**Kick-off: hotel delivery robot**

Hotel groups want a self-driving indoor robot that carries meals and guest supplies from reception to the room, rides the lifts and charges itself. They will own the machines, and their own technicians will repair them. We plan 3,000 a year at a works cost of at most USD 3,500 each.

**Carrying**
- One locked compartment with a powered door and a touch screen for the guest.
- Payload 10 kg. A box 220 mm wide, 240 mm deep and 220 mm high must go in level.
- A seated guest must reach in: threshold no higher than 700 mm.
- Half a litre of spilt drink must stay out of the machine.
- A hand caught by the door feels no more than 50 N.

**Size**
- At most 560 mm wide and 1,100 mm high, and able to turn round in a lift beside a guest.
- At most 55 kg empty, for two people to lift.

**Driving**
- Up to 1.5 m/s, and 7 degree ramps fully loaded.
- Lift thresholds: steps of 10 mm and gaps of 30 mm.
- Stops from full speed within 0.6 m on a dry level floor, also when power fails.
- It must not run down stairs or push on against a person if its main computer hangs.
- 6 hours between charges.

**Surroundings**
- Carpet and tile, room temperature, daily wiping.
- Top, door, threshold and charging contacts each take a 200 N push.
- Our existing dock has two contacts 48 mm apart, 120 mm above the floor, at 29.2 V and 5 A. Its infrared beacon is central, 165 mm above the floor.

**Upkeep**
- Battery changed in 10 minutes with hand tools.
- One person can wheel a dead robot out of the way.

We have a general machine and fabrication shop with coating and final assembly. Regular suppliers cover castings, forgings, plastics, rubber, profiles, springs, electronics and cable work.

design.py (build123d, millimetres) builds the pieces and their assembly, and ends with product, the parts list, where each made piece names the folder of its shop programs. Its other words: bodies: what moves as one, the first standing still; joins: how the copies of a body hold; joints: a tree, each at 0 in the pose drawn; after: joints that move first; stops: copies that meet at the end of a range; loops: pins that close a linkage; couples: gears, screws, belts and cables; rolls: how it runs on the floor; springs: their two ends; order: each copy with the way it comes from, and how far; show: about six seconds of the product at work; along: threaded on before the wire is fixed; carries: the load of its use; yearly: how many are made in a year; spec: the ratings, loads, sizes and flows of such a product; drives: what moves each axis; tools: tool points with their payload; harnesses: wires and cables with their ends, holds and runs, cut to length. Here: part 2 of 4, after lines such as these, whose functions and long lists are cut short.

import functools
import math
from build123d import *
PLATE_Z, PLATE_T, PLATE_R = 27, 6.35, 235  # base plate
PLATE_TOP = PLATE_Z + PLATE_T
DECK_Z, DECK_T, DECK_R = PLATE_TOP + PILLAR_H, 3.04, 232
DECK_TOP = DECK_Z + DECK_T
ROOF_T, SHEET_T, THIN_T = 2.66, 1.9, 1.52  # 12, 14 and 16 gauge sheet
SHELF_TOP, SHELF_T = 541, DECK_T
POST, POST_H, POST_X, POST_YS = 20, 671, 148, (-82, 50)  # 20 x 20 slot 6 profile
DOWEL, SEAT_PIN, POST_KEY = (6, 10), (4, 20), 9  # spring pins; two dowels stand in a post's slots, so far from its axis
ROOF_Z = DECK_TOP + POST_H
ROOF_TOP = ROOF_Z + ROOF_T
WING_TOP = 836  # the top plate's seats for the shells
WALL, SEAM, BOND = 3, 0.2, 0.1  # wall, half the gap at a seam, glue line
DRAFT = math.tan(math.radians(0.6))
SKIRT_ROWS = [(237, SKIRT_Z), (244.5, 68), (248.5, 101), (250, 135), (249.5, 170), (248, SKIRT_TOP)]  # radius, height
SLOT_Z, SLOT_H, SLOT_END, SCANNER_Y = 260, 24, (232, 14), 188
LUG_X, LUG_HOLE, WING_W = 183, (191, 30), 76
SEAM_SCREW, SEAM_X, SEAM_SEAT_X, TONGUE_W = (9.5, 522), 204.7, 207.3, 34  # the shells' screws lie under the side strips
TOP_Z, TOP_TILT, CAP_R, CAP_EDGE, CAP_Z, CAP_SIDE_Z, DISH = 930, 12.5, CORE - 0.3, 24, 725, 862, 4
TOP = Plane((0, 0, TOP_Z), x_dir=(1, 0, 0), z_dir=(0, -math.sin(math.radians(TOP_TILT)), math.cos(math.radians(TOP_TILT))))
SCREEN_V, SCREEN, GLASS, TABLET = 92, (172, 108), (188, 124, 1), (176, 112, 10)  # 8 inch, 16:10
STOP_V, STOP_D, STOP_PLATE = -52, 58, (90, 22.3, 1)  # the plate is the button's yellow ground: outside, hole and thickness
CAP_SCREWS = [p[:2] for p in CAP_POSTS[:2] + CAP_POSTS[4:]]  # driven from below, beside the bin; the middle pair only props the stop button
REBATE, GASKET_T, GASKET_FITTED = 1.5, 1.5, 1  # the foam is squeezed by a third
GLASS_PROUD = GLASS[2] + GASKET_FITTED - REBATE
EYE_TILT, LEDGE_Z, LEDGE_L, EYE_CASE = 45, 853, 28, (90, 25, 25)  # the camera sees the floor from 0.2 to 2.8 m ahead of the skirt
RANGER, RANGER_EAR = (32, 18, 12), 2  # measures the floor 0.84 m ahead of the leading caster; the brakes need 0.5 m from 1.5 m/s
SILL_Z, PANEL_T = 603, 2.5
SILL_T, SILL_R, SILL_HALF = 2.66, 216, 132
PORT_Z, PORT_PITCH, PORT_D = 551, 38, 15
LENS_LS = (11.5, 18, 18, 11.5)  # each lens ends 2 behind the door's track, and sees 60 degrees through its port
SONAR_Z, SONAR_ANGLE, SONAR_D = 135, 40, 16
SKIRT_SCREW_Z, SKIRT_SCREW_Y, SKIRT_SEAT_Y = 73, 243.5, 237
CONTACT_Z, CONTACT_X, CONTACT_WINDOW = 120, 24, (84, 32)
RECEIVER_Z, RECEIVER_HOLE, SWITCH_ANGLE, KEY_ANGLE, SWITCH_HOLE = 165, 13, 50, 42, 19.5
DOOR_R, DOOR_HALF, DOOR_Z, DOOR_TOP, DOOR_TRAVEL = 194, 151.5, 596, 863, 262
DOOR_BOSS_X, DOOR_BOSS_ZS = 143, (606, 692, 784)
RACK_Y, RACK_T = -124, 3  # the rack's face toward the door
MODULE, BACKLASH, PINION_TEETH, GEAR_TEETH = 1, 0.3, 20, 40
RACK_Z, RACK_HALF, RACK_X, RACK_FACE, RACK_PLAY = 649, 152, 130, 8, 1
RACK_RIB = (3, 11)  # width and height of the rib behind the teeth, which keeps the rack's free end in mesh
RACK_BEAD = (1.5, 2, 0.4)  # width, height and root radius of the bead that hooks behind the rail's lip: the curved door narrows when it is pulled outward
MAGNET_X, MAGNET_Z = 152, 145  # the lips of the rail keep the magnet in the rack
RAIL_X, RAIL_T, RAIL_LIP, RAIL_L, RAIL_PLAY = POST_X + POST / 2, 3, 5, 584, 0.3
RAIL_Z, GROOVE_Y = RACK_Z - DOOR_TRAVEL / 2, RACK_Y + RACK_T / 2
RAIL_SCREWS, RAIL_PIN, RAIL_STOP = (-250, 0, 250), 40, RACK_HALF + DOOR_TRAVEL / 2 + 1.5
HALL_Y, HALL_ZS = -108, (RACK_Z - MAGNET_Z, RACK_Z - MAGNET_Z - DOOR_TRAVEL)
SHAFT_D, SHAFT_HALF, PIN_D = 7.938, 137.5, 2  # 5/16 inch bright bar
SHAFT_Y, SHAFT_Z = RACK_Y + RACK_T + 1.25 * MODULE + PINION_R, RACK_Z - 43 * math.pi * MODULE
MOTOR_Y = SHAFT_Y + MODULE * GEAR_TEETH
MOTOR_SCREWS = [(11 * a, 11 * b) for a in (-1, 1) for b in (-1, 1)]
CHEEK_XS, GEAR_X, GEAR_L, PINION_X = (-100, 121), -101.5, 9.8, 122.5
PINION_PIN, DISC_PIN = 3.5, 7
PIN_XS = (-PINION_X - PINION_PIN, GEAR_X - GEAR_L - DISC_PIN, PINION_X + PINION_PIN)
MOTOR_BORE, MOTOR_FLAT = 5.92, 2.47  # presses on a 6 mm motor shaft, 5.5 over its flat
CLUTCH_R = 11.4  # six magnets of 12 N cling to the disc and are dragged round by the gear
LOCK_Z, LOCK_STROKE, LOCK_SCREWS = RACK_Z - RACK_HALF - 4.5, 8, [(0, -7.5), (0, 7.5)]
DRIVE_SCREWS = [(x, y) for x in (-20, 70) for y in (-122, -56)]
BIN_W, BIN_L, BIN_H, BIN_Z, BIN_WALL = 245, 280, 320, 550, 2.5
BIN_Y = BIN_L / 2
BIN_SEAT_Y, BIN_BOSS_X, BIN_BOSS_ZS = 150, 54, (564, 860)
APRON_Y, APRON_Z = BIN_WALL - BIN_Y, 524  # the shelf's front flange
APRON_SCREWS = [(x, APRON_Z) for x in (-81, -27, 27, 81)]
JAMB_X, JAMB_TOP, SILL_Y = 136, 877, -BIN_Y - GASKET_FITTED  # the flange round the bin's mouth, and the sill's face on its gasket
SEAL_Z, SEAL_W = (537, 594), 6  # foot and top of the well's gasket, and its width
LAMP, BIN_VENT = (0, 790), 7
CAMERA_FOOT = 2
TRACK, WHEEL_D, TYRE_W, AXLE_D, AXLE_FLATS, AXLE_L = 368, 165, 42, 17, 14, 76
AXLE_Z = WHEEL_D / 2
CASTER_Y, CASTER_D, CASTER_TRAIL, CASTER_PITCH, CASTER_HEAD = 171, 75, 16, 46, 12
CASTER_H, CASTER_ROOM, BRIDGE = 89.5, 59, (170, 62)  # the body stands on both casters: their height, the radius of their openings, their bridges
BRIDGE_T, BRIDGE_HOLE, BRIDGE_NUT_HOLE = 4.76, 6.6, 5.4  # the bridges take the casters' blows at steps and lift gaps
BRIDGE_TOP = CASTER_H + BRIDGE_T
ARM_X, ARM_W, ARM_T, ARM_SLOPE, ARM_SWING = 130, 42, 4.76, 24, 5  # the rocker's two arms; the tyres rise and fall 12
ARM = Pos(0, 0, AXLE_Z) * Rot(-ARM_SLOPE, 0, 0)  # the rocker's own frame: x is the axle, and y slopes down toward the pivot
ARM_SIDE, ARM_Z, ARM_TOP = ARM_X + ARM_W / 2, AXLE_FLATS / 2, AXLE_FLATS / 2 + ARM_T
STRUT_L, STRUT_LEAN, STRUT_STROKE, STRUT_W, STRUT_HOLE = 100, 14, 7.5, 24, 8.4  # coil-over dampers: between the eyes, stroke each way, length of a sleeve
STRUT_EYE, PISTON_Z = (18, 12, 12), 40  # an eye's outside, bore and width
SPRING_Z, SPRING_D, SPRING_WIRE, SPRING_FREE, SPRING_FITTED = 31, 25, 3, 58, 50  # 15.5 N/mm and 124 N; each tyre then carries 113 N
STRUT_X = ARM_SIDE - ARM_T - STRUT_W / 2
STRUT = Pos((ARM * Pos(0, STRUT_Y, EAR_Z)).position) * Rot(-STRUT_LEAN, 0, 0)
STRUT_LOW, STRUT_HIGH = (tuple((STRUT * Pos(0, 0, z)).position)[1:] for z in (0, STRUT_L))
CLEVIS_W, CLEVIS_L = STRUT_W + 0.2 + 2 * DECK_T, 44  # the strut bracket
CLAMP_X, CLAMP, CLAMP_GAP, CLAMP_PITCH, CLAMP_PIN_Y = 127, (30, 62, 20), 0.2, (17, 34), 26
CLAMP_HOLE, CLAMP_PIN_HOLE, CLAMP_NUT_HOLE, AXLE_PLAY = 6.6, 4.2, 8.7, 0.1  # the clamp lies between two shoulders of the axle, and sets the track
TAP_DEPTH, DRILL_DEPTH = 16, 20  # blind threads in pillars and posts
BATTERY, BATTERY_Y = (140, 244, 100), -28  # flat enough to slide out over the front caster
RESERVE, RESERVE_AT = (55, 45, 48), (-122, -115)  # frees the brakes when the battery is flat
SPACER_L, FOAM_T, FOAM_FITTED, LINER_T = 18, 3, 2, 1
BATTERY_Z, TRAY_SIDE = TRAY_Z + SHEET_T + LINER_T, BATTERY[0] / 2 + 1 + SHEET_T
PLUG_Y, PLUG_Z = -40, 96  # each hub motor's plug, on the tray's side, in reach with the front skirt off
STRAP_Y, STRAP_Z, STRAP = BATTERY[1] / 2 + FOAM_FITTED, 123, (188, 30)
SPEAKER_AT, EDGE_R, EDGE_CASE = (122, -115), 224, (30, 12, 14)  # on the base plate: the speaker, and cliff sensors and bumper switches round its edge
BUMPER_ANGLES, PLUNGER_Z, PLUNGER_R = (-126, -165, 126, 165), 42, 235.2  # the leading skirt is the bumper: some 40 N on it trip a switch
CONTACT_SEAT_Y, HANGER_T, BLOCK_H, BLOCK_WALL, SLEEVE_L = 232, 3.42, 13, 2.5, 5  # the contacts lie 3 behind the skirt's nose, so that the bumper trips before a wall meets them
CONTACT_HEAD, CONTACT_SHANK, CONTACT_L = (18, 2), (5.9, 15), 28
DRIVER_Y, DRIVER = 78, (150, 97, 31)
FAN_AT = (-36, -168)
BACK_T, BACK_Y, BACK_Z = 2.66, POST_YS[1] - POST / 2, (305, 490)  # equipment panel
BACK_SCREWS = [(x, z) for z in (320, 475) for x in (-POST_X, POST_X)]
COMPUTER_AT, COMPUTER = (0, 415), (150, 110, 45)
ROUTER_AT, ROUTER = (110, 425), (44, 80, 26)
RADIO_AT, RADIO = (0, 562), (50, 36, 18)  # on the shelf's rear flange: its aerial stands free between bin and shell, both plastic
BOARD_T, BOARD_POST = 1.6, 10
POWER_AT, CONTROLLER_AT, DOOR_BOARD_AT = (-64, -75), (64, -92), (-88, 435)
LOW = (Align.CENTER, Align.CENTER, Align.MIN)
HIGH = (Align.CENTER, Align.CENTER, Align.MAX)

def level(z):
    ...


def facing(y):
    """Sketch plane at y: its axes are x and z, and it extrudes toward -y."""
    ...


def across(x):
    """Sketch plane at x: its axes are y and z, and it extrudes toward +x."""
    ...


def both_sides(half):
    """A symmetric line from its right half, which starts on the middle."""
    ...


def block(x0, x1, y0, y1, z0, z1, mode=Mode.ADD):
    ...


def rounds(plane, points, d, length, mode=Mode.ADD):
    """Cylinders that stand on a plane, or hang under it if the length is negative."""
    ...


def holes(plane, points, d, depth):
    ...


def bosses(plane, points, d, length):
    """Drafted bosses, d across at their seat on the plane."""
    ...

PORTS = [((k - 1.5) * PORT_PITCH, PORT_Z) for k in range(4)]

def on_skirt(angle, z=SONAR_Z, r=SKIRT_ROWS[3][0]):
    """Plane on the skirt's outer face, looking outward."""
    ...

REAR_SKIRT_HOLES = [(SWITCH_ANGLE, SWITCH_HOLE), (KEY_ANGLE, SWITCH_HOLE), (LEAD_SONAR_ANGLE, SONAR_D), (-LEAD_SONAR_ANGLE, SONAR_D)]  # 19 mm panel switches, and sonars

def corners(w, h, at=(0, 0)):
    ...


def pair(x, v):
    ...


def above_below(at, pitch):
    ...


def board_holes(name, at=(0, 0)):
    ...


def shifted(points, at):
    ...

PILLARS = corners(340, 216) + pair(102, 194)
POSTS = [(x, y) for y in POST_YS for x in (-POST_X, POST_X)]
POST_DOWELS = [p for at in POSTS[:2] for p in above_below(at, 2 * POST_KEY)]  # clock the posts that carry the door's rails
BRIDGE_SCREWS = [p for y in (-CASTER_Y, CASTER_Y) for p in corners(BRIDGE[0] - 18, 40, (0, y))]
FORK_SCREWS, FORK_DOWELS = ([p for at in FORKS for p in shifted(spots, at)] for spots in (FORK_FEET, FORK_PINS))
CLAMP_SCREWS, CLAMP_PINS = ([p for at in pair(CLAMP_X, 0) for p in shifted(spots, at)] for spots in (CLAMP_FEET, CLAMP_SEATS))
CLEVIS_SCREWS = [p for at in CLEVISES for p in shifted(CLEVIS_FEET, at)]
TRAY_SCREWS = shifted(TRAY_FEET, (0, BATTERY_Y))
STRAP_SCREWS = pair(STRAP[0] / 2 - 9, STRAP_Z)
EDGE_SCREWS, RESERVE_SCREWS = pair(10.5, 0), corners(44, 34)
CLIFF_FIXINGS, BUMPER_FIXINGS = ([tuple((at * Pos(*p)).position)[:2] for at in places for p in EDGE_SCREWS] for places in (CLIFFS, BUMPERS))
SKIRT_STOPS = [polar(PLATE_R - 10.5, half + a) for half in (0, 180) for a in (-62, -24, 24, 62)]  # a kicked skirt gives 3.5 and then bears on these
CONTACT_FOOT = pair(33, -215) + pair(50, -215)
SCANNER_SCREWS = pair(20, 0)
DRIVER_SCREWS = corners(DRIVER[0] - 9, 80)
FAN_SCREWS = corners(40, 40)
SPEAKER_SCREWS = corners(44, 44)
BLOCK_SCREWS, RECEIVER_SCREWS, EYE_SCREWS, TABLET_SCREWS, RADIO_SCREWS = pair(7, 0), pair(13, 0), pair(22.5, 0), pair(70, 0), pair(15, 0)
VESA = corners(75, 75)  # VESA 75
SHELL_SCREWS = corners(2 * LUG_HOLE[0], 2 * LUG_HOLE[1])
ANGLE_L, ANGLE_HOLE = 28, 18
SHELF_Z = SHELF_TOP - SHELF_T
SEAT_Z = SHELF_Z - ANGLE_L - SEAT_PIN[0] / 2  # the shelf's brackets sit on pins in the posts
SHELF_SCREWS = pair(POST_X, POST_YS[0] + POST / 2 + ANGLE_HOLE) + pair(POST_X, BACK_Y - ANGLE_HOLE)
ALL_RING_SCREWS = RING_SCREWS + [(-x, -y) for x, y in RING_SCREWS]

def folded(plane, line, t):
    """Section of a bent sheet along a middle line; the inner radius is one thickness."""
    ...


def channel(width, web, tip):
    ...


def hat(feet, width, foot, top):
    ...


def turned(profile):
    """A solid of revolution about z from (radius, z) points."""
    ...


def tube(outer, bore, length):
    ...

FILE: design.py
def hanger(seat, low):
    """Section of an angle that hangs under the deck's edge."""
    return folded(Plane.YZ, [(-194, DECK_Z - HANGER_T / 2), (HANGER_T / 2 - seat, DECK_Z - HANGER_T / 2), (HANGER_T / 2 - seat, low)], HANGER_T)


def make_contact_bracket():
    seat = facing(-CONTACT_SEAT_Y)
    with BuildPart() as part:
        extrude(hanger(CONTACT_SEAT_Y, CONTACT_Z - 20), amount=63, both=True)
        holes(level(DECK_Z), CONTACT_FOOT, 4.5, -HANGER_T)
        holes(seat, pair(CONTACT_X, CONTACT_Z) + [(0, RECEIVER_Z)], 15, -HANGER_T)
        holes(seat, shifted(BLOCK_SCREWS, (0, CONTACT_Z)) + shifted(RECEIVER_SCREWS, (0, RECEIVER_Z)), 3.4, -HANGER_T)
    return part.part


def make_contact_block():
    """Carries the two charging contacts; its sleeves insulate them through the bracket."""
    with BuildPart() as part:
        with BuildSketch():
            RectangleRounded(*CONTACT_WINDOW, 6)
        extrude(amount=BLOCK_H, taper=1)
        with BuildSketch():
            RectangleRounded(CONTACT_WINDOW[0] - 2 * BLOCK_WALL, CONTACT_WINDOW[1] - 2 * BLOCK_WALL, 6 - BLOCK_WALL)
        extrude(amount=BLOCK_H - BLOCK_WALL, taper=1, mode=Mode.SUBTRACT)
        bosses(level(-SLEEVE_L), pair(CONTACT_X, 0), 10, BLOCK_H + SLEEVE_L - 1)
        bosses(Plane.XY, BLOCK_SCREWS, 6.4, BLOCK_H - 1)
        fillet(part.faces().filter_by(Plane.XY).sort_by(Axis.Z)[-2].edges(), BLOCK_WALL / 2)
        holes(Plane.XY, BLOCK_SCREWS, 2.3, 8.3)
        holes(level(BLOCK_H), pair(CONTACT_X, 0), 4.3, -BLOCK_H - SLEEVE_L)
        with Locations(*[(x, y, BLOCK_H) for x, y in pair(CONTACT_X, 0)]):
            Cone(3, 3.2, CONTACT_SHANK[1] + 0.5, align=HIGH, mode=Mode.SUBTRACT)
    return part.part


def make_charging_contact():
    with BuildPart() as part:
        Cylinder(2, CONTACT_L, align=LOW)
        chamfer(part.edges().sort_by(Axis.Z)[-1], 0.5)
        Cylinder(CONTACT_SHANK[0] / 2, CONTACT_SHANK[1], align=LOW)
        Cylinder(CONTACT_HEAD[0] / 2, CONTACT_HEAD[1], align=HIGH)
    return part.part


def make_scanner_plinth():
    with BuildPart() as part:
        with BuildSketch():
            RectangleRounded(56, 50, 4)
        extrude(amount=PLATE_T)
        holes(Plane.XY, SCANNER_SCREWS, 3.4, PLATE_T)
    return part.part


# ---------------------------------------------------------------- Upper frame and bin


def post_outline():
    """20 x 20 profile with four slots of size 6."""
    half = [(3.9, 2.8), (6.6, 5.5), (8.2, 5.5), (8.2, 3.1), (POST / 2, 3.1), (POST / 2, POST / 2 - 0.8)]
    side = [(x, -y) for x, y in half[::-1]] + half
    return [(x * c - y * s, x * s + y * c) for c, s in ((1, 0), (0, 1), (-1, 0), (0, -1)) for x, y in side]


def make_post():
    with BuildPart() as part:
        with BuildSketch():
            Polygon(*post_outline(), align=None)
            Circle(2.1, mode=Mode.SUBTRACT)
        extrude(amount=POST_H)
        holes(Plane.XY, [(0, 0)], 5, TAP_DEPTH)
        holes(level(POST_H), [(0, 0)], 5, -TAP_DEPTH)
        holes(facing(POST / 2), [(0, SEAT_Z - DECK_TOP)], SEAT_PIN[0], POST)
        holes(across(-POST / 2), [(0, RAIL_Z + RAIL_PIN - DECK_TOP)], SEAT_PIN[0], POST)
    return part.part


def make_shelf():
    mid = SHELF_TOP - SHELF_T / 2
    with BuildPart() as part:
        with BuildSketch(level(SHELF_Z)) as blank:
            with Locations((0, 3)):
                Rectangle(244, 262)
            with Locations((0, sum(POST_YS) / 2)):
                Rectangle(2 * RAIL_X, POST_YS[1] - POST_YS[0] - POST - 4)
            Rectangle(2 * LUG_HOLE[0] + 14, WING_W)
            fillet(blank.vertices(), 3)
        extrude(amount=SHELF_T)
        extrude(folded(Plane.YZ, [(0, mid), (APRON_Y + SHELF_T / 2, mid), (APRON_Y + SHELF_T / 2, APRON_Z - 9)], SHELF_T), amount=92, both=True)
        extrude(folded(Plane.YZ, [(0, mid), (BIN_SEAT_Y + SHELF_T / 2, mid), (BIN_SEAT_Y + SHELF_T / 2, BIN_BOSS_ZS[0] + 10)], SHELF_T), amount=62, both=True)
        extrude(folded(Plane.XZ, channel(2 * SEAM_X - SHELF_T, mid, SEAM_SCREW[1] - 9), SHELF_T), amount=TONGUE_W / 2, both=True)
        holes(across(-SEAM_X), pair(*SEAM_SCREW), 5.4, 2 * SEAM_X)
        holes(level(SHELF_Z), SHELF_SCREWS, 6.4, SHELF_T)
        holes(level(SHELF_Z), DRIVE_SCREWS, 5.4, SHELF_T)
        holes(level(SHELF_Z), SHELL_SCREWS, 4, SHELF_T)
        holes(facing(APRON_Y), APRON_SCREWS, 5.4, -SHELF_T)
        holes(facing(BIN_SEAT_Y), pair(BIN_BOSS_X, BIN_BOSS_ZS[0]) + shifted(RADIO_SCREWS, RADIO_AT), 3.4, -SHELF_T)
    return part.part


LEDGE = Pos(0, BIN_SEAT_Y + ROOF_T, LEDGE_Z) * Rot(-EYE_TILT, 0, 0)  # the leading camera's seat; it looks along y
EYE_AT = LEDGE * Pos(0, 16)


def make_top_plate():
    mid, low, back = ROOF_Z + ROOF_T / 2, WING_TOP - ROOF_T / 2, BIN_SEAT_Y + ROOF_T / 2
    ledge = [tuple((LEDGE * Pos(0, v, -ROOF_T / 2)).position)[1:] for v in (-ROOF_T / 2 * math.tan(math.radians(45 - EYE_TILT / 2)), LEDGE_L)]
    with BuildPart() as part:
        with BuildSketch(level(ROOF_Z)):
            RectangleRounded(2 * RAIL_X + 2, 234, 24)
        extrude(amount=ROOF_T)
        extrude(folded(Plane.XZ, hat(2 * LUG_HOLE[0] + 14, 336, low, mid), ROOF_T), amount=WING_W / 2, both=True)
        extrude(folded(Plane.YZ, [(0, mid), (back, mid), *ledge], ROOF_T), amount=62, both=True)
        holes(level(ROOF_Z), POSTS, 5.5, ROOF_T)
        holes(level(ROOF_Z), POST_DOWELS, DOWEL[0], ROOF_T)
        holes(level(ROOF_Z), CAP_SCREWS, 4.5, ROOF_T)
        holes(level(WING_TOP), SHELL_SCREWS, 4, -ROOF_T)
        holes(facing(BIN_SEAT_Y), pair(BIN_BOSS_X, BIN_BOSS_ZS[1]), 3.4, -ROOF_T)
        holes(Plane(EYE_AT), EYE_SCREWS, 3.4, -ROOF_T)
    return part.part


BOX_SCREWS = above_below((0, 0), 30)


def make_equipment_panel():
    with BuildPart() as part:
        with BuildSketch(), Locations((0, sum(BACK_Z) / 2)):
            RectangleRounded(2 * RAIL_X, BACK_Z[1] - BACK_Z[0], 5)
        extrude(amount=BACK_T)
        holes(Plane.XY, BACK_SCREWS, 5.5, BACK_T)
        holes(Plane.XY, shifted(VESA, COMPUTER_AT), 4.5, BACK_T)
        holes(Plane.XY, shifted(BOX_SCREWS, ROUTER_AT), 3.4, BACK_T)
        holes(Plane.XY, board_holes("Door board", DOOR_BOARD_AT), 4.2, BACK_T)
    return part.part


def make_screen_bracket():
    """Bears on the cap's underside and draws the tablet down onto its gasket."""
    back = -GLASS[2] - TABLET[2]
    with BuildPart() as part:
        extrude(folded(Plane.XZ, channel(GLASS[0] + 4, back - THIN_T / 2, -WALL - GLASS_PROUD), THIN_T), amount=20, both=True)
        holes(level(back), TABLET_SCREWS, 3.4, -THIN_T)
    return part.part


def make_screen_gasket():
    with BuildPart() as part:
        with BuildSketch():
            RectangleRounded(*GLASS[:2], 4)
            RectangleRounded(TABLET[0] + 2, TABLET[1] + 2, 3, mode=Mode.SUBTRACT)
        extrude(amount=GASKET_T)
    return part.part


def bin_body(grow, past=0):
    """The bin's room, grown by so much; it widens toward the door for draft."""
    with BuildPart() as part:
        with BuildSketch(facing(BIN_Y + grow)), Locations((0, BIN_Z + BIN_H / 2)):
            RectangleRounded(BIN_W + 2 * grow, BIN_H + 2 * grow, 8 + grow)
        extrude(amount=BIN_L + grow + past)
        draft(part.faces().filter_by(Plane.XZ, reverse=True), facing(BIN_Y + grow), -math.degrees(math.atan(DRAFT)))
        fillet(part.faces().sort_by(Axis.Y)[-1].edges(), 3 + grow)
    return part.part


def bin_moulding():
    spots = [p for z in BIN_BOSS_ZS for p in pair(BIN_BOSS_X, z)]
    with BuildPart() as part:
        add(bin_body(BIN_WALL))
        bosses(facing(BIN_SEAT_Y), spots, 6.4, BIN_SEAT_Y - BIN_Y - 1)
        with BuildSketch(facing(APRON_Y)), Locations((0, APRON_Z - 9)):  # the flange forms the door's jambs, and the seat of the well's gasket
            RectangleRounded(2 * JAMB_X, JAMB_TOP - APRON_Z + 9, 4, align=(Align.CENTER, Align.MIN))
        extrude(amount=BIN_WALL)
        flange = part.faces().filter_by(Plane.XZ).filter_by_position(Axis.Y, APRON_Y - 0.1, APRON_Y + 0.1)[0]
        fillet(flange.inner_wires().edges(), BIN_WALL / 2)
        with BuildSketch(facing(-BIN_Y)), Locations(*APRON_SCREWS):  # lands that limit the gasket's squeeze
            RectangleRounded(20, 17, 2)
        extrude(amount=GASKET_FITTED)
        add(bin_body(0, past=1), mode=Mode.SUBTRACT)
        holes(facing(BIN_SEAT_Y), spots, 2.3, 8.3)
        holes(facing(APRON_Y), APRON_SCREWS, 4.5, APRON_Y - SILL_Y)
        holes(facing(BIN_Y), [LAMP], 20.4, -BIN_WALL)
    return part.part


def make_bin():
    with BuildPart() as part:
        add(bin_moulding())
        holes(facing(BIN_Y), [(0, BIN_Z + BIN_H / 2)], BIN_VENT, -BIN_WALL)
    return part.part


def make_bin_mat():
    with BuildPart() as part:
        with BuildSketch():
            RectangleRounded(BIN_W - 17, BIN_L - 10, 6)
        extrude(amount=2)
    return part.part


def make_sill():
    """Threshold plate: closes the bin's well, and the gap between it and the door."""
    wall, top, foot = SILL_Y - SILL_T / 2, SILL_Z - 2 - SILL_T / 2, APRON_Z - 9
    with BuildPart() as part:
        extrude(folded(Plane.YZ, [(wall, foot), (wall, top), (-DOOR_R, top)], SILL_T), amount=SILL_HALF - 4, both=True)
        rounds(level(500), [(0, SILL_R - DOOR_R + WALL + 1.5)], 2 * SILL_R, 120, Mode.INTERSECT)
        block(-SILL_HALF, SILL_HALF, SILL_Y - SILL_T, SILL_Y, foot, SEAL_Z[1])
        holes(facing(SILL_Y), APRON_SCREWS, 4.5, SILL_T)
    return part.part


def make_sill_gasket():
    """Closed-cell foam between bin and sill: a spilt drink stays in the well."""
    inner, high, floor = SILL_HALF - SEAL_W, SEAL_Z[1] - SEAL_Z[0], 9.5
    with BuildPart() as part:
        with BuildSketch(), Locations((0, -high / 2)):
            half = [(inner - 9, floor), (inner, floor + 9), (inner, high), (SILL_HALF, high), (SILL_HALF, 0)]
            Polygon(*half[::-1], *[(-x, y) for x, y in half], align=None)
        extrude(amount=GASKET_T)
    return part.part


# ---------------------------------------------------------------- Door drive


def rail_outline():
    """The left rail's section: a web on the post, and two lips round the rack's tongue; the rear one hooks round its bead."""
    front, back, lip = RACK_Y - RAIL_PLAY, RACK_Y + RACK_T + RAIL_PLAY, 2
    hook, deep, end = RACK_BEAD[0] + 2 * RACK_PLAY, back + RACK_BEAD[1], POST_YS[0] + POST / 2
    return [(-RAIL_T, end), (-RAIL_T, front - lip), (RAIL_LIP, front - lip), (RAIL_LIP, front), (0, front), (0, deep), (hook, deep), (hook, back),
            (RAIL_LIP, back), (RAIL_LIP, deep + lip), (0, deep + lip), (0, end)]


HALL_SCREWS = above_below((0, 0), 10)
RAIL_HOLES = {5.5: [(POST_YS[0], z) for z in RAIL_SCREWS], 4.2: above_below((POST_YS[0], 0), 2 * RAIL_PIN), 3: [(GROOVE_Y, -RAIL_STOP), (GROOVE_Y, RAIL_STOP)],
              3.4: [p for z in HALL_ZS for p in shifted(HALL_SCREWS, (HALL_Y, z - RAIL_Z))]}


def make_door_rail():
    with BuildPart() as part:
        with BuildSketch():
            Polygon(*rail_outline(), align=None)
        extrude(amount=RAIL_L / 2, both=True)
        for d, spots in RAIL_HOLES.items():
            holes(Plane.YZ, spots, d, -RAIL_T)
    return part.part


def make_door_rack():
    """Symmetric end for end, so that one moulding serves both edges of the door."""
    pitch, flank = math.pi * MODULE, math.tan(math.radians(20)) * MODULE
    half = pitch / 4 - BACKLASH / 4
    count = int(RACK_HALF / pitch - 0.5)
    edge, (bead_w, bead_h, bead_root) = RAIL_X - RACK_PLAY, RACK_BEAD
    with BuildPart() as part:
        block(RACK_X, edge, 0, RACK_T, -RACK_HALF, RACK_HALF)
        block(edge - bead_w, edge, RACK_T, RACK_T + bead_h, -RACK_HALF, RACK_HALF)
        fillet(part.edges().filter_by(Axis.Z).sort_by_distance((edge - bead_w, RACK_T, 0))[0], bead_root)
        with BuildSketch(across(RACK_X)), Locations(*[(RACK_T, k * pitch) for k in range(-count, count + 1)]):
            Polygon((0, -half - 1.25 * flank), (2.25 * MODULE, flank - half), (2.25 * MODULE, half - flank), (0, half + 1.25 * flank), align=None)
        extrude(amount=RACK_FACE)
        with BuildSketch(Plane.XZ), Locations((RACK_X + RACK_FACE / 2, 0)):
            SlotOverall(2 * RACK_HALF - 4, RACK_RIB[0], rotation=90)
        extrude(amount=RACK_RIB[1], taper=1)
        fillet(part.edges().filter_by(Axis.Z).sort_by_distance((RACK_X + RACK_FACE / 2, 0, 0))[:2], RACK_T / 4)
        holes(Plane.XZ, [(DOOR_BOSS_X, s * (z - RACK_Z)) for z in DOOR_BOSS_ZS[1:] for s in (-1, 1)], 3.2, -RACK_T)
        holes(Plane.XZ, [(MAGNET_X, s * MAGNET_Z) for s in (-1, 1)], 5.94, -RACK_T)
    return part.part


def gear_outline(teeth, z):
    """Involute teeth of 20 degrees, with a gap on +x."""
    pitch_r = MODULE * teeth / 2
    base_r, root_r, tip_r = pitch_r * math.cos(math.radians(20)), pitch_r - 1.25 * MODULE, pitch_r + MODULE
    involute = lambda r: math.sqrt(max((r / base_r) ** 2 - 1, 0)) - math.acos(min(base_r / r, 1))
    half = lambda r: (math.pi * MODULE - BACKLASH) / (4 * pitch_r) + involute(pitch_r) - involute(r)
    point = lambda k, side, r: (r * math.cos(a := (k + 0.5) * math.tau / teeth + side * half(r)), r * math.sin(a))
    with BuildSketch(level(z)) as outline:
        with BuildLine():
            for k in range(teeth):
                ThreePointArc(*[point(k, -1, r) for r in (root_r, pitch_r, tip_r)])
                Line(point(k, -1, tip_r), point(k, 1, tip_r))
                ThreePointArc(*[point(k, 1, r) for r in (tip_r, pitch_r, root_r)])
                Line(point(k, 1, root_r), point(k + 1, -1, root_r))
        make_face()
    return outline.sketch


def pinion_moulding():
    length = SHAFT_HALF - PINION_X
    with BuildPart() as part:
        extrude(gear_outline(PINION_TEETH, length - RACK_FACE), amount=RACK_FACE)
        bosses(Plane.XY, [(0, 0)], 14, length - RACK_FACE)
        Cone(3.85, 3.7, length, align=LOW, mode=Mode.SUBTRACT)
    return part.part


def make_pinion():
    with BuildPart() as part:
        add(pinion_moulding())
        Hole(4)
        holes(facing(10), [(0, PINION_PIN)], PIN_D, 20)
    return part.part


def gear_body():
    """Toothed rim, web and hub of the two 40-tooth gears."""
    with BuildPart() as part:
        extrude(gear_outline(GEAR_TEETH, GEAR_L - 7), amount=7)
        Cone(16.5, 16.3, GEAR_L - 3, align=LOW, mode=Mode.SUBTRACT)
        bosses(Plane.XY, [(0, 0)], 12.4, GEAR_L - 3)
    return part.part


def clutch_gear_moulding():
    with BuildPart() as part:
        add(gear_body())
        Cone(3.85, 3.75, GEAR_L, align=LOW, mode=Mode.SUBTRACT)
        with PolarLocations(CLUTCH_R, 6):
            Hole(4.1)
    return part.part


def make_clutch_gear():
    with BuildPart() as part:
        add(clutch_gear_moulding())
        Hole(4.05)
    return part.part


def motor_gear_moulding():
    with BuildPart() as part:
        add(gear_body())
        Cone(2.4, 2.3, GEAR_L, align=LOW, mode=Mode.SUBTRACT)
    return part.part


def make_motor_gear():
    with BuildPart() as part:
        add(motor_gear_moulding())
        with BuildSketch():
            Circle(MOTOR_BORE / 2)
            with Locations((0, MOTOR_FLAT + 1)):
                Rectangle(MOTOR_BORE, 2, mode=Mode.SUBTRACT)
        extrude(amount=GEAR_L, mode=Mode.SUBTRACT)
    return part.part


DISC, DISC_HUB = (34, 3), (14, 11)


def make_clutch_disc():
    with BuildPart() as part:
        Cylinder(DISC_HUB[0] / 2, DISC_HUB[1], align=LOW)
        chamfer(part.edges().sort_by(Axis.Z)[-1], 0.5)
        Cylinder(DISC[0] / 2, DISC[1], align=LOW)
        Hole(4)
        holes(facing(10), [(0, DISC_PIN)], PIN_D, 20)
    return part.part


def make_cross_shaft():
    with BuildPart() as part:
        Cylinder(SHAFT_D / 2, 2 * SHAFT_HALF)
        holes(facing(10), [(0, x) for x in PIN_XS], PIN_D, 20)
    return part.part


def make_drive_bracket():
    left, right = CHEEK_XS
    top = SHELF_Z - SHEET_T / 2
    line = [(left + SHEET_T / 2, SHAFT_Z - 22), (left + SHEET_T / 2, top), (right - SHEET_T / 2, top), (right - SHEET_T / 2, LOCK_Z - 15)]
    with BuildPart() as part:
        extrude(folded(facing(-46), line, SHEET_T), amount=84)
        for x in (left, right - SHEET_T):
            holes(across(x), [(SHAFT_Y, SHAFT_Z)], 10, SHEET_T)
        holes(across(left), [(MOTOR_Y, SHAFT_Z)], 12.2, SHEET_T)
        holes(across(left), shifted(MOTOR_SCREWS, (MOTOR_Y, SHAFT_Z)), 3.4, SHEET_T)
        holes(across(right), [(GROOVE_Y, LOCK_Z)], 7, -SHEET_T)
        holes(across(right), shifted(LOCK_SCREWS, (GROOVE_Y, LOCK_Z)), 3.4, -SHEET_T)
        with BuildSketch(level(SHELF_Z)), Locations(*DRIVE_SCREWS):  # the pinions' mesh is set in these slots
            SlotOverall(7.5, 4.5, rotation=90)
        extrude(amount=-SHEET_T, mode=Mode.SUBTRACT)
    return part.part


# ---------------------------------------------------------------- Bought units


def make_hub_stator():
    """Axle and wound core; z points outboard from the middle of the tyre. The lower flat is as long as the clamp is wide."""
    with BuildPart() as part:
        add(turned([(0, -20), (4.5, -20), (4.5, -AXLE_L), (8, -AXLE_L), (AXLE_D / 2, 0.5 - AXLE_L), (AXLE_D / 2, -12), (11, -12), (11, -3), (32, -3), (32, -11),
                    (52, -11), (52, 11), (32, 11), (32, 2), (11, 2), (11, 9), (AXLE_D / 2, 9), (AXLE_D / 2, 19), (0, 19)]))
        with PolarLocations(45, 27):
            Box(11, 4, 22, mode=Mode.SUBTRACT)
        block(-9, 9, AXLE_FLATS / 2, 9, -AXLE_L, -30, Mode.SUBTRACT)
        seat, half = CLAMP_X - TRACK / 2, CLAMP[0] / 2 + AXLE_PLAY
        block(-9, 9, -AXLE_FLATS / 2, -9, seat - half, seat + half, Mode.SUBTRACT)
    return part.part


def make_hub_brake():
    """Coil housing with its sprung armature, drawn released."""
    return turned([(22, 2), (31.5, 2), (31.5, 11.5), (48, 11.5), (48, 15.8), (22, 15.8)])


def make_hub_drum():
    return turned([(0, 22), (0, 19.5), (14, 19.5), (14, 19), (17.5, 19), (17.5, 9), (21, 9), (21, 18), (49, 18), (56, 13), (56, -16), (62, -16), (62, 17), (50, 22)])


def make_hub_cover():
    with BuildPart() as part:
        add(turned([(17.5, -12), (17.5, -22), (14, -22), (14, -22.5), (9, -22.5), (9, -24), (21, -24), (23, -22), (48, -22), (54, -19), (62, -19), (62, -16), (53, -16), (48, -19), (21, -19), (21, -12)]))
        with Locations((0, 0, -19)), PolarLocations(58, 6):
            Cylinder(3, 2, align=HIGH)
    return part.part


def make_tyre():
    with BuildPart() as part:
        with BuildSketch(Plane.XZ) as section:
            with Locations((62, 0)):
                Rectangle(AXLE_Z - 62, TYRE_W, align=(Align.MIN, Align.CENTER))
            fillet(section.vertices().group_by(Axis.X)[-1], 8)
            with Locations(*[(AXLE_Z, z) for z in (-10, -4, 4, 10)]):
                Rectangle(4, 2, mode=Mode.SUBTRACT)
        revolve(axis=Axis.Z)
    return part.part


def make_caster_plate():
    with BuildPart() as part:
        with BuildSketch(level(CASTER_H)):
            RectangleRounded(60, 60, 6)
        extrude(amount=-5)
        rounds(level(CASTER_H), [(0, 0)], 50, -9)
        holes(level(CASTER_H), corners(CASTER_PITCH, CASTER_PITCH), 5, -5)
        with Locations((0, 0, CASTER_H)):
            CounterBoreHole(6.03, 10, 3)
    return part.part


def make_caster_fork():
    with BuildPart() as part:
        add(turned([(r, CASTER_H - depth) for r, depth in ((0, CASTER_HEAD), (25, CASTER_HEAD), (25, 9), (6, 9), (6, 2.95), (9, 2.95), (9, 1), (0, 1))]))
        with BuildSketch(Plane.YZ):
            Polygon((-CASTER_TRAIL - 10, CASTER_D / 2), (9 - CASTER_TRAIL, CASTER_D / 2 - 4), (18, CASTER_H - CASTER_HEAD), (-21, CASTER_H - CASTER_HEAD), align=None)
            with Locations((-CASTER_TRAIL, CASTER_D / 2)):
                Circle(10.5)
                Circle(4.03, mode=Mode.SUBTRACT)
        extrude(amount=11.8, both=True)
    return part.part


def make_caster_wheels():
    with BuildPart() as part:
        with Locations((0, 0, -18), (0, 0, 18)):
            Cylinder(CASTER_D / 2, 12)
        fillet(part.edges().filter_by(GeomType.CIRCLE), 5)
        Cylinder(4, 36)
    return part.part


def strut_eye(z):
    outer, bore, width = STRUT_EYE
    rounds(across(-width / 2), [(0, z)], outer, width)
    holes(across(-width / 2), [(0, z)], bore, width)


def make_strut_body():
    """Oil cylinder with the spring's collar; the piston meets its ends."""
    low, high, seat = PISTON_Z - STRUT_STROKE - 2.5, PISTON_Z + STRUT_STROKE + 2.5, SPRING_D / 2 + 1
    with BuildPart() as part:
        add(turned([(0, 7), (5, 7), (5, 10), (9, 12), (9, SPRING_Z - 4), (seat, SPRING_Z - 4), (seat, SPRING_Z), (9, SPRING_Z), (9, 62), (3.03, 62), (3.03, high), (7, high), (7, low), (0, low)]))
        strut_eye(0)
    return part.part


def make_strut_rod():
    top, seat = SPRING_Z + SPRING_FITTED, SPRING_D / 2 + 1
    with BuildPart() as part:
        add(turned([(0, PISTON_Z - 2.5), (6.97, PISTON_Z - 2.5), (6.97, PISTON_Z + 2.5), (3, PISTON_Z + 2.5), (3, top - 4), (9, top - 4), (9, top), (seat, top), (seat, top + 3), (5, top + 5),
                    (5, STRUT_L - 7), (0, STRUT_L - 7)]))
        strut_eye(STRUT_L)
    return part.part


def make_strut_sleeve():
    """Clamped by the bolt; the eye turns between its shoulders."""
    with BuildPart() as part:
        Cylinder(8, STRUT_W)
        Cylinder(8, STRUT_EYE[2] + 0.2, mode=Mode.SUBTRACT)
        Cylinder(STRUT_EYE[1] / 2 - 0.03, STRUT_W)
        Hole(4.05)
    return part.part


def case(size, radius, tapped=(), d=3, depth=6):
    """The case of a bought unit, standing on its mounting face."""
    with BuildPart() as part:
        with BuildSketch():
            RectangleRounded(size[0], size[1], radius)
        extrude(amount=size[2])
        if tapped:
            holes(Plane.XY, tapped, d, depth)
    return part.part


def make_battery():
    with BuildPart() as part:
        Box(*BATTERY, align=LOW)
        fillet(part.edges(), 4)
        block(-BATTERY[0] / 2 - 4, 0, -58, -16, 59, 71)  # power and data sockets
        with BuildSketch(level(58)), Locations((0, -BATTERY[1] / 2)):  # handle
            RectangleRounded(116, 68, 14)
            RectangleRounded(100, 52, 6, mode=Mode.SUBTRACT)
        extrude(amount=14)
    return part.part

def make_motor_driver():
    with BuildPart() as part:
        Box(DRIVER[0], DRIVER[1], 3, align=LOW)
        Box(DRIVER[0] - 20, DRIVER[1], DRIVER[2], align=LOW)
        with Locations((0, 28, DRIVER[2])), GridLocations(8, 1, 15, 1):
            Box(4, 42, 16, mode=Mode.SUBTRACT)
        holes(Plane.XY, DRIVER_SCREWS, 4.5, 3)
    return part.part


def make_computer():
    with BuildPart() as part:
        add(case(COMPUTER, 4, VESA, 4, 7))
        with Locations((0, 0, COMPUTER[2])), GridLocations(8, 1, 17, 1):
            Box(4.5, COMPUTER[1], 18, mode=Mode.SUBTRACT)
    return part.part


def radio_box(size, screws, aerials):
    with BuildPart() as part:
        add(case(size, 3, screws))
        rounds(facing(size[1] / 2), [(x, size[2] / 2) for x in aerials], 8, -55)
    return part.part


def make_scanner():
    with BuildPart() as part:
        add(case((50, 50, 35), 5, SCANNER_SCREWS))
        add(turned([(0, 35), (22, 35), (20, 58), (21.5, 58), (21.5, 68), (19.5, 70), (0, 70)]))
    return part.part


def make_depth_camera():
    """Stands on its base, and looks along y."""
    w, depth, h = EYE_CASE
    with BuildPart() as part:
        with BuildSketch(facing(depth / 2)), Locations((0, h / 2)):
            RectangleRounded(w, h, 10)
        extrude(amount=depth)
        rounds(facing(depth / 2), [(x, h / 2) for x in (-30, -10, 10, 30)], 11, -2)
        holes(Plane.XY, EYE_SCREWS, 3, 6)
    return part.part


def make_cliff_sensor():
    with BuildPart() as part:
        add(case(EDGE_CASE, 2, EDGE_SCREWS))
        Cylinder(4, 3, align=HIGH)
    return part.part


def make_bumper_switch():
    """Its sprung plunger stands just behind the skirt's lower edge."""
    with BuildPart() as part:
        rounds(Plane.XZ, [(0, PLUNGER_Z - PLATE_TOP)], 5, PLUNGER_R - EDGE_R)
        fillet(part.edges().sort_by(Axis.Y)[0], 2)
        add(case(EDGE_CASE, 2, EDGE_SCREWS))
    return part.part


def make_floor_ranger():
    """Hangs under the camera's ledge by the camera's screws, and looks the same way."""
    w, depth, h = RANGER
    with BuildPart() as part:
        with BuildSketch():
            SlotOverall(2 * EYE_SCREWS[1][0] + 8, 8)
        extrude(amount=-RANGER_EAR)
        block(-w / 2, w / 2, -4, depth - 4, -h, 0)
        rounds(facing(depth - 4), pair(6, -5), 8, -1)
        holes(Plane.XY, EYE_SCREWS, 3.4, -RANGER_EAR)
    return part.part


def make_door_camera():
    """Its two feet share the sill's middle screws, so that no hole is made in the well."""
    feet = shifted(APRON_SCREWS[1:3], (0, -PORT_Z))
    with BuildPart() as part:
        add(case((140, 25, 26), 6))
        for spot, length in zip(shifted(PORTS, (0, -PORT_Z)), LENS_LS):
            rounds(level(26), [spot], 13, length)
        with BuildSketch(), Locations(*shifted(feet, (0, 6))):
            RectangleRounded(14, 26, 3)
        extrude(amount=CAMERA_FOOT)
        holes(Plane.XY, feet, 4.5, CAMERA_FOOT)
    return part.part


def make_dock_receiver():
    with BuildPart() as part:
        add(case((36, 18, 10), 2, RECEIVER_SCREWS))
        Cylinder(6, 17.5, align=LOW)
    return part.part


def sonar(width):
    """Ultrasonic sensor in a rubber sleeve with an obround face, curved to the skirt, and a bead that catches behind it."""
    r = SKIRT_ROWS[3][0]
    with BuildPart() as part:
        with BuildSketch(level(-2)):
            SlotOverall(width, 20)
        extrude(amount=3.2)
        with Locations((0, 0, -r)):
            Cylinder(r, 30, rotation=(90, 0, 0), mode=Mode.SUBTRACT)
        add(turned([(0, 1), (0, -20), *[(SONAR_D / 2 + over, z) for over, z in ((0, -20), (0, -7), (1, -4), (1, -3.4), (0.25, -3.4), (0.25, 1))]]))
        holes(level(0.8), [(0, 0)], 13, 1)
    return part.part


def make_fan():
    with BuildPart() as part:
        add(case((50, 50, 15), 4))
        Hole(23.5)
        Cylinder(11, 15, align=LOW)
        with Locations((0, 0, 7)), PolarLocations(17, 7):
            Box(14, 10, 1, rotation=(40, 0, 0))
        holes(Plane.XY, FAN_SCREWS, 3.4, 15)
    return part.part


def make_speaker():
    with BuildPart() as part:
        add(case((53, 53, 5), 4, SPEAKER_SCREWS))
        add(turned([(0, 5), (24, 5), (15, 16), (18, 16), (18, 28), (0, 28)]))
        Cone(22, 8, 9, align=LOW, mode=Mode.SUBTRACT)
    return part.part


def make_tablet():
    with BuildPart() as part:
        with BuildSketch():
            RectangleRounded(*GLASS[:2], 4)
        extrude(amount=-GLASS[2])
        with BuildSketch(level(-GLASS[2])):
            RectangleRounded(*TABLET[:2], 3)
        extrude(amount=-TABLET[2])
        Box(SCREEN[0] + 2.2, SCREEN[1] + 2.2, 2, align=HIGH, mode=Mode.SUBTRACT)
        holes(level(-GLASS[2] - TABLET[2]), TABLET_SCREWS, 3, 6)
    return part.part


def make_display():
    with BuildPart() as part:
        Box(*SCREEN, 2, align=HIGH)
    return part.part


def make_stop_button():
    r = STOP_D / 2
    return turned([(0, -24), (10, -24), (10, -13), (11, -13), (11, 0), (r + 1, 0), (r + 1, 2), (r - 1, 2), (r - 1, 4), (r - 3, 5.5), (r - 12, 6.5), (0, 7)])


def make_power_switch():
    return turned([(0, -28), (8, -28), (8, -14), (9.5, -14), (9.5, 0), (11, 0), (10, 1.2), (7.5, 1.2), (7.5, 0.7), (0, 0.7)])


def make_release_switch():
    with BuildPart() as part:
        add(make_power_switch())
        Box(1.6, 7, 24, mode=Mode.SUBTRACT)  # keyway
    return part.part


def make_bin_lamp():
    return turned([(0, -12), (10, -12), (10, 0), (16, 0), (15, 2.5), (9, 4), (0, 4.5)])


def make_door_motor():
    with BuildPart() as part:
        add(turned([(0, -58), (16.5, -58), (16.5, -26), (18.5, -26), (18.5, 0), (6, 0), (6, 2.5), (3.03, 2.5), (3.03, -8), (0, -8)]))
        holes(Plane.XY, MOTOR_SCREWS, 3, -6)
    return part.part


def make_door_motor_shaft():
    with BuildPart() as part:
        rounds(level(-8), [(0, 0)], 6, 25)
        block(-3, 3, 2.5, 4, 3.1, 17, Mode.SUBTRACT)
    return part.part


def make_lock_solenoid():
    with BuildPart() as part:
        add(case((16, 22, 32), 1, LOCK_SCREWS))
        holes(Plane.XY, [(0, 0)], 6.06, 30)
        holes(level(8), [(0, 0)], 9, LOCK_STROKE + 2)
    return part.part


def make_lock_bolt():
    return turned([(0, -17), (2.4, -17), (3, -16.4), (3, 8), (4.4, 8), (4.4, 10), (3, 10), (3, 21), (0, 21)])


def make_angle_bracket():
    with BuildPart() as part:
        with BuildSketch(Plane.YZ):
            Polygon((0, 0), (0, -ANGLE_L), (3, -ANGLE_L), (ANGLE_L, -3), (ANGLE_L, 0), align=None)
        extrude(amount=POST / 2, both=True)
        block(-8, 8, 3, 30, -30, -3, Mode.SUBTRACT)
        holes(Plane.XY, [(0, ANGLE_HOLE)], 5.5, -3)
        holes(Plane.XZ, [(0, -ANGLE_HOLE)], 5.5, -3)
    return part.part


def make_slot_nut():
    """M5 nut for slot 6, which a sprung ball in its back keeps where it is put; z = 0 is the post's face."""
    with BuildPart() as part:
        with BuildSketch(Plane.XZ):
            Polygon(*both_sides([(0, -5.2), (3.5, -5.2), (5.2, -3.4), (5.2, -1.8), (2.9, -1.8), (2.9, -0.4)]), align=None)
        extrude(amount=5, both=True)
        Hole(2.5)
    return part.part


def grommet(bore):
    return turned([(bore / 2, -1.5), (14, -1.5), (14, 0), (12.5, 0), (12.5, DECK_T), (15, DECK_T), (15, DECK_T + 1.5), (bore / 2, DECK_T + 1.5)])


def make_tie_mount():
    with BuildPart() as part:
        Box(19, 19, 1.5, align=LOW)
        Box(8, 9, 4.5, align=LOW)
        block(-5, 5, -2.5, 2.5, 1.5, 3.2, Mode.SUBTRACT)
    return part.part


def flanged_bush(bore, flange, length):
    return turned([(bore / 2, 1 - length), (bore / 2 + 0.7, 1 - length), (bore / 2 + 1, 1.3 - length), (bore / 2 + 1, 0), (flange / 2, 0), (flange / 2, 1), (bore / 2, 1)])


def nut(d, flats, height):
    with BuildPart() as part:
        with BuildSketch():
            RegularPolygon(flats / 2, 6, major_radius=False)
            Circle(d / 2, mode=Mode.SUBTRACT)
        extrude(amount=height)
    return part.part


def lock_nut(d, flats, hexagon, height):
    with BuildPart() as part:
        add(nut(d, flats, hexagon))
        add(tube(flats - 0.5, d, height))
    return part.part


def cap_standoff(length):
    with BuildPart() as part:
        add(nut(4, 7, length))
        rounds(level(7), [(0, 0)], 4, length - 1)
    return part.part


def screw(d, length, head, height, style="button"):
    r = d / 2
    crown = {"button": [(r, 0), (head / 2, 0), (head / 2, 0.15 * height), (0.42 * head, 0.55 * height), (0.25 * head, height), (0, height)],
             "cap": [(r, 0), (head / 2, 0), (head / 2, 0.9 * height), (0.45 * head, height), (0, height)],
             "sunk": [(r, r - head / 2), (head / 2, 0), (0, 0)]}[style]
    with BuildPart() as part:
        add(turned([(0, -length), (0.8 * r, -length), (r, 0.2 * r - length), *crown]))
        with BuildSketch(level(height)):
            RegularPolygon(0.36 * d, 6)
        extrude(amount=-0.45 * d, mode=Mode.SUBTRACT)
    return part.part


def spring_pin(d, length):
    """ISO 8752, with a lead-in at each end; z = 0 is the end that is driven."""
    r = d / 2
    return turned([(0.6 * r, 0), (0.6 * r, -length), (r - 0.3, -length), (r, 0.8 - length), (r, -0.8), (r - 0.3, 0)])


def clinch_nut(d, shank, body, height):
    return turned([(d / 2, -0.9), (shank / 2, -0.9), (shank / 2, 0), (body / 2, 0), (body / 2, height), (d / 2, height)])


# ---------------------------------------------------------------- Where things stand

UP, DOWN, FRONT, BACK, LEFT, RIGHT = (0, 0, 1), (0, 0, -1), (0, -1, 0), (0, 1, 0), (-1, 0, 0), (1, 0, 0)
SIDES = (-1, 1)
TURN = Rot(0, 0, 180)


def aimed(at, way, x_dir=None):
    return Plane(at, x_dir=x_dir or (BACK if way[0] else RIGHT), z_dir=way).location


def on_level(points, z, way=UP):
    return [aimed((x, y, z), way) for x, y, *_ in points]


def on_face(points, y, way):
    return [aimed((x, y, z), way) for x, z in points]


def on_side(points, x):
    return [aimed((x, y, z), RIGHT if x > 0 else LEFT) for y, z in points]


def on_shaft(x, way, x_dir=FRONT):
    return aimed((x, SHAFT_Y, SHAFT_Z), way, x_dir)


HUBS = [ARM * aimed((s * TRACK / 2, 0, 0), (s, 0, 0), (0, s, 0)) for s in SIDES]
STRUTS = [Pos(s * STRUT_X, 0) * STRUT for s in SIDES]
STRAPS = [aimed((0, BATTERY_Y + s * STRAP_Y, STRAP_Z), (0, s, 0)) for s in SIDES]
CASTERS = [Pos(0, s * CASTER_Y) for s in SIDES]
ANGLES = [Pos(x, y + s * POST / 2, SHELF_Z) * Rot(0, 0, 90 - 90 * s) for x, y in POSTS for s in [1 if y < 0 else -1]]
SCREEN_AT = TOP.location * Pos(0, SCREEN_V)
TABLET_AT = SCREEN_AT * Pos(0, 0, GLASS_PROUD)
STOP_AT = TOP.location * Pos(0, STOP_V, -DISH)
SWITCH_AT, KEY_AT, *LEAD_SONARS = [TURN * on_skirt(angle).location for angle, _ in REAR_SKIRT_HOLES]
RANGER_AT = EYE_AT * Pos(0, 0, -ROOF_T)
MOTOR_AT = aimed((CHEEK_XS[0] + SHEET_T, MOTOR_Y, SHAFT_Z), LEFT, FRONT)
HALF_TOOTH = Rot(0, 0, 180 / GEAR_TEETH)
LOCK_AT = aimed((CHEEK_XS[1] - SHEET_T, GROOVE_Y, LOCK_Z), LEFT)
BACK_FACE = BACK_Y - BACK_T
RAIL_FIXINGS = [(y, RAIL_Z + z) for y, z in RAIL_HOLES[5.5]]
DECK_POSTS = board_holes("Power board", POWER_AT) + board_holes("Controller board", CONTROLLER_AT)
PANEL_POSTS = board_holes("Door board", DOOR_BOARD_AT)
TIES = {  # what each tie mount sticks to, and where; the cable runs along its y
    "trunk low": ("Bin-1", aimed((85, BIN_Y + BIN_WALL, 590), BACK)), "trunk high": ("Bin-1", aimed((85, BIN_Y + BIN_WALL, 730), BACK)),
    "top plate": ("Top plate-1", aimed((104, 95, ROOF_TOP), UP)), "computer": ("Computer-1", aimed((COMPUTER[0] / 2, BACK_Y + 28, 395), RIGHT)),
    "deck left": ("Deck-1", aimed((-110, 85, DECK_TOP), UP)), "deck right": ("Deck-1", aimed((110, 85, DECK_TOP), UP)),
    "deck middle": ("Deck-1", aimed((-40, 2, DECK_TOP), UP, BACK)), "deck edge": ("Deck-1", aimed((175, 0, DECK_TOP), UP, BACK)),
    "panel middle": ("Equipment panel-1", aimed((-8, BACK_FACE, 365), FRONT)), "panel top": ("Equipment panel-1", aimed((-15, BACK_FACE, 470), FRONT)),
    "panel right": ("Equipment panel-1", aimed((80, BACK_FACE, 345), FRONT, UP)), "rail": ("Door rail-1", aimed((-RAIL_X, -105, 370), RIGHT)),
    "deck sonar": ("Deck-1", aimed((-30, -206, DECK_TOP), UP, BACK)), "shelf trunk": ("Shelf-1", aimed((62, 112, SHELF_Z), DOWN)),
    "trunk top": ("Bin-1", aimed((104, BIN_Y + BIN_WALL, 835), BACK)), "shelf left": ("Shelf-1", aimed((-92, 30, SHELF_Z), DOWN)),
    "shelf middle": ("Shelf-1", aimed((-35, -8, SHELF_Z), DOWN, BACK)), "battery": ("Post-1", aimed((-POST_X, POST_YS[0] + POST / 2, 262), BACK)),
    "shelf lock": ("Shelf-1", aimed((36, -30, SHELF_Z), DOWN)), "shelf camera": ("Shelf-1", aimed((0, 0, SHELF_Z), DOWN)), "shelf lamp": ("Shelf-1", aimed((-20, 115, SHELF_Z), DOWN, BACK)),
    "deck cliff": ("Deck-1", aimed((132, 0, DECK_TOP), UP)), "speaker": ("Post-2", aimed((POST_X - POST / 2, POST_YS[0], 330), LEFT)),
    "deck switch": ("Deck-1", aimed((-124, 15, DECK_TOP), UP)), "under deck": ("Deck-1", aimed((-108, 142, DECK_Z), DOWN, BACK)),
    "deck leading": ("Deck-1", aimed((0, 135, DECK_Z), DOWN, BACK)), "shelf radio": ("Shelf-1", aimed((-50, 125, SHELF_Z), DOWN)),
    **{f"tray {side}": ("Battery tray-1", aimed((s * TRAY_SIDE, PLUG_Y, STRAP_Z + 4), (s, 0, 0))) for side, s in (("left", -1), ("right", 1))},
    **{f"plate {side}": ("Base plate-1", aimed((s * 102, -172, PLATE_TOP), UP)) for side, s in (("left", -1), ("right", 1))},
}

FASTENINGS = {  # job: standard part, and the place of each. Machine screws are bought with a locking patch
    "front caster": ("Screw M5x10", on_level(corners(CASTER_PITCH, CASTER_PITCH, (0, -CASTER_Y)), BRIDGE_TOP)),
    "rear caster": ("Screw M5x10", on_level(corners(CASTER_PITCH, CASTER_PITCH, (0, CASTER_Y)), BRIDGE_TOP)),
    "bridge": ("Screw M6x12", on_level(BRIDGE_SCREWS, PLATE_TOP + BRIDGE_T)),
    "bracket dowels": ("Dowel", on_level(FORK_DOWELS, PLATE_TOP + ARM_T)),
    "pivot brackets": ("Screw M6x12", on_level(FORK_SCREWS, PLATE_TOP + ARM_T)),
    "clamp nuts": ("Clinch nut M6", [ARM * at for at in on_level(CLAMP_SCREWS, ARM_TOP)]),
    "clamp pins": ("Seat pin", [ARM * at for at in on_level(CLAMP_PINS, ARM_TOP)]),
    "clamps": ("Cap screw M6x30", [ARM * at for at in on_level(CLAMP_SCREWS, ARM_Z - CLAMP_GAP - CLAMP[2], DOWN)]),
    "lower eyes": ("Screw M8x40", [at for s in SIDES for at in on_side([STRUT_LOW], s * ARM_SIDE)]),
    "lower eye nuts": ("Lock nut M8", [aimed((s * (STRUT_X - STRUT_W / 2), *STRUT_LOW), (-s, 0, 0)) for s in SIDES]),
    "upper eyes": ("Screw M8x40", [at for s in SIDES for at in on_side([STRUT_HIGH], s * (STRUT_X + CLEVIS_W / 2))]),
    "upper eye nuts": ("Lock nut M8", [aimed((s * (STRUT_X - CLEVIS_W / 2), *STRUT_HIGH), (-s, 0, 0)) for s in SIDES]),
    "strut brackets": ("Screw M4x10", on_level(CLEVIS_SCREWS, DECK_Z - DECK_T, DOWN)),
    "tray": ("Screw M5x8", on_level(TRAY_SCREWS, PLATE_TOP + SHEET_T)),
    "tray nuts": ("Clinch nut M5", [at for s in SIDES for at in on_face(STRAP_SCREWS, BATTERY_Y + s * (STRAP_Y - SHEET_T), (0, -s, 0))]),
    "speaker": ("Screw M3x10", on_level(shifted(SPEAKER_SCREWS, SPEAKER_AT), PLATE_Z, DOWN)),
    "cliff sensors": ("Screw M3x10", on_level(CLIFF_FIXINGS, PLATE_Z, DOWN)),
    "bumper switches": ("Screw M3x10", on_level(BUMPER_FIXINGS, PLATE_Z, DOWN)),
    "reserve pack": ("Screw M3x10", on_level(shifted(RESERVE_SCREWS, RESERVE_AT), PLATE_Z, DOWN)),
    "skirt stops": ("Screw M5x25", on_level(SKIRT_STOPS, PLATE_TOP + SPACER_L)),
    "straps": ("Screw M5x10", [at for s in SIDES for at in on_face(STRAP_SCREWS, BATTERY_Y + s * (STRAP_Y + HANGER_T), (0, s, 0))]),
    "pillars": ("Sunk screw M6x16", on_level(PILLARS, PLATE_Z, DOWN)),
    "deck": ("Screw M6x12", on_level(PILLARS, DECK_TOP)),
    "deck standoffs": ("Board standoff", on_level(DECK_POSTS, DECK_Z)),
    "deck dowels": ("Dowel", on_level(POST_DOWELS, DECK_Z, DOWN)),
    "posts": ("Screw M5x16", on_level(POSTS, DECK_Z, DOWN)),
    "deck nuts": ("Clinch nut M4", on_level(ALL_RING_SCREWS + shifted(DRIVER_SCREWS, (0, DRIVER_Y)), DECK_Z, DOWN) + on_level([(x, -y) for x, y in CONTACT_FOOT] + CLEVIS_SCREWS, DECK_TOP)),
    "skirt nut": ("Clinch nut M4", on_face([(0, SKIRT_SCREW_Z)], BRIDGE_T - SKIRT_SEAT_Y, BACK)),
    "contact nuts": ("Nut M4", on_face(pair(CONTACT_X, CONTACT_Z), CONTACT_SEAT_Y - SLEEVE_L, FRONT)),
    "terminal nuts": ("Nut M4", on_face(pair(CONTACT_X, CONTACT_Z), CONTACT_SEAT_Y - SLEEVE_L - 4, FRONT)),
    "contact block": ("Tapping screw", on_face(shifted(BLOCK_SCREWS, (0, CONTACT_Z)), CONTACT_SEAT_Y - HANGER_T, FRONT)),
    "receiver": ("Screw M3x8", on_face(shifted(RECEIVER_SCREWS, (0, RECEIVER_Z)), CONTACT_SEAT_Y - HANGER_T, FRONT)),
    "contact bracket": ("Screw M4x8", [TURN * at for at in on_level(CONTACT_FOOT, DECK_Z - HANGER_T, DOWN)]),
    "scanner": ("Screw M3x14", on_level(shifted(SCANNER_SCREWS, (0, SCANNER_Y)), DECK_Z, DOWN)),
    "driver": ("Screw M4x8", on_level(shifted(DRIVER_SCREWS, (0, DRIVER_Y)), DECK_TOP + 3)),
    "fan": ("Screw M3x20", on_level(shifted(FAN_SCREWS, FAN_AT), DECK_TOP + 15)),
    "deck boards": ("Screw M3x6", on_level(DECK_POSTS, DECK_Z + BOARD_POST + BOARD_T)),
    "panel standoffs": ("Board standoff", on_face(PANEL_POSTS, BACK_Y, FRONT)),
    "computer": ("Screw M4x8", on_face(shifted(VESA, COMPUTER_AT), BACK_FACE, FRONT)),
    "router": ("Screw M3x8", on_face(shifted(BOX_SCREWS, ROUTER_AT), BACK_FACE, FRONT)),
    "lift radio": ("Screw M3x8", on_face(shifted(RADIO_SCREWS, RADIO_AT), BIN_SEAT_Y, FRONT)),
    "panel nuts": ("Slot nut", on_face(BACK_SCREWS, BACK_Y, FRONT)),
    "panel": ("Screw M5x8", on_face(BACK_SCREWS, BACK_FACE, FRONT)),
    "door board": ("Screw M3x6", on_face(PANEL_POSTS, BACK_Y - BOARD_POST - BOARD_T, FRONT)),
    "angle pins": ("Seat pin", [at * aimed((0, 3, SEAT_Z - SHELF_Z), BACK) for at in ANGLES]),
    "angle nuts": ("Slot nut", [at * aimed((0, 0, -ANGLE_HOLE), BACK) for at in ANGLES]),
    "angles": ("Screw M5x8", [at * aimed((0, 3, -ANGLE_HOLE), BACK) for at in ANGLES]),
    "shelf nuts": ("Clinch nut M5", on_level(SHELF_SCREWS, SHELF_TOP)),
    "drive nuts": ("Clinch nut M4", on_level(DRIVE_SCREWS, SHELF_TOP)),
    "apron nuts": ("Clinch nut M4", on_face(APRON_SCREWS, APRON_Y + SHELF_T, BACK)),
    "seam nuts": ("Clinch nut M4", [aimed((s * (SEAM_X - SHELF_T), y, z), (-s, 0, 0)) for s in SIDES for y, z in pair(*SEAM_SCREW)]),
    "shell studs": ("Shell stud", on_level(SHELL_SCREWS, SHELF_Z)),
    "shelf": ("Screw M5x8", on_level(SHELF_SCREWS, SHELF_Z - 3, DOWN)),
    "rail nuts": ("Slot nut", [at for s in SIDES for at in on_side(RAIL_FIXINGS, s * RAIL_X)]),
    "rail pins": ("Seat pin", [at for s in SIDES for at in on_side([(POST_YS[0], RAIL_Z + RAIL_PIN)], s * (RAIL_X + RAIL_T))]),
    "rails": ("Screw M5x8", [at for s in SIDES for at in on_side(RAIL_FIXINGS, s * (RAIL_X + RAIL_T))]),
    "lower stops": ("Screw M3x8", [at for s in SIDES for at in on_side([(GROOVE_Y, RAIL_Z - RAIL_STOP)], s * (RAIL_X + RAIL_T))]),
    "upper stops": ("Screw M3x8", [at for s in SIDES for at in on_side([(GROOVE_Y, RAIL_Z + RAIL_STOP)], s * (RAIL_X + RAIL_T))]),
    "end switches": ("Screw M3x8", on_side(shifted(RAIL_HOLES[3.4], (0, RAIL_Z)), -RAIL_X - RAIL_T)),
    "door camera": ("Screw M4x16", on_face(APRON_SCREWS[1:3], SILL_Y - SILL_T - CAMERA_FOOT, FRONT)),
    "bin front": ("Screw M4x12", on_face(APRON_SCREWS[::3], SILL_Y - SILL_T, FRONT)),
    "bin low": ("Tapping screw", on_face(pair(BIN_BOSS_X, BIN_BOSS_ZS[0]), BIN_SEAT_Y + SHELF_T, BACK)),
    "bin high": ("Tapping screw", on_face(pair(BIN_BOSS_X, BIN_BOSS_ZS[1]), BIN_SEAT_Y + ROOF_T, BACK)),
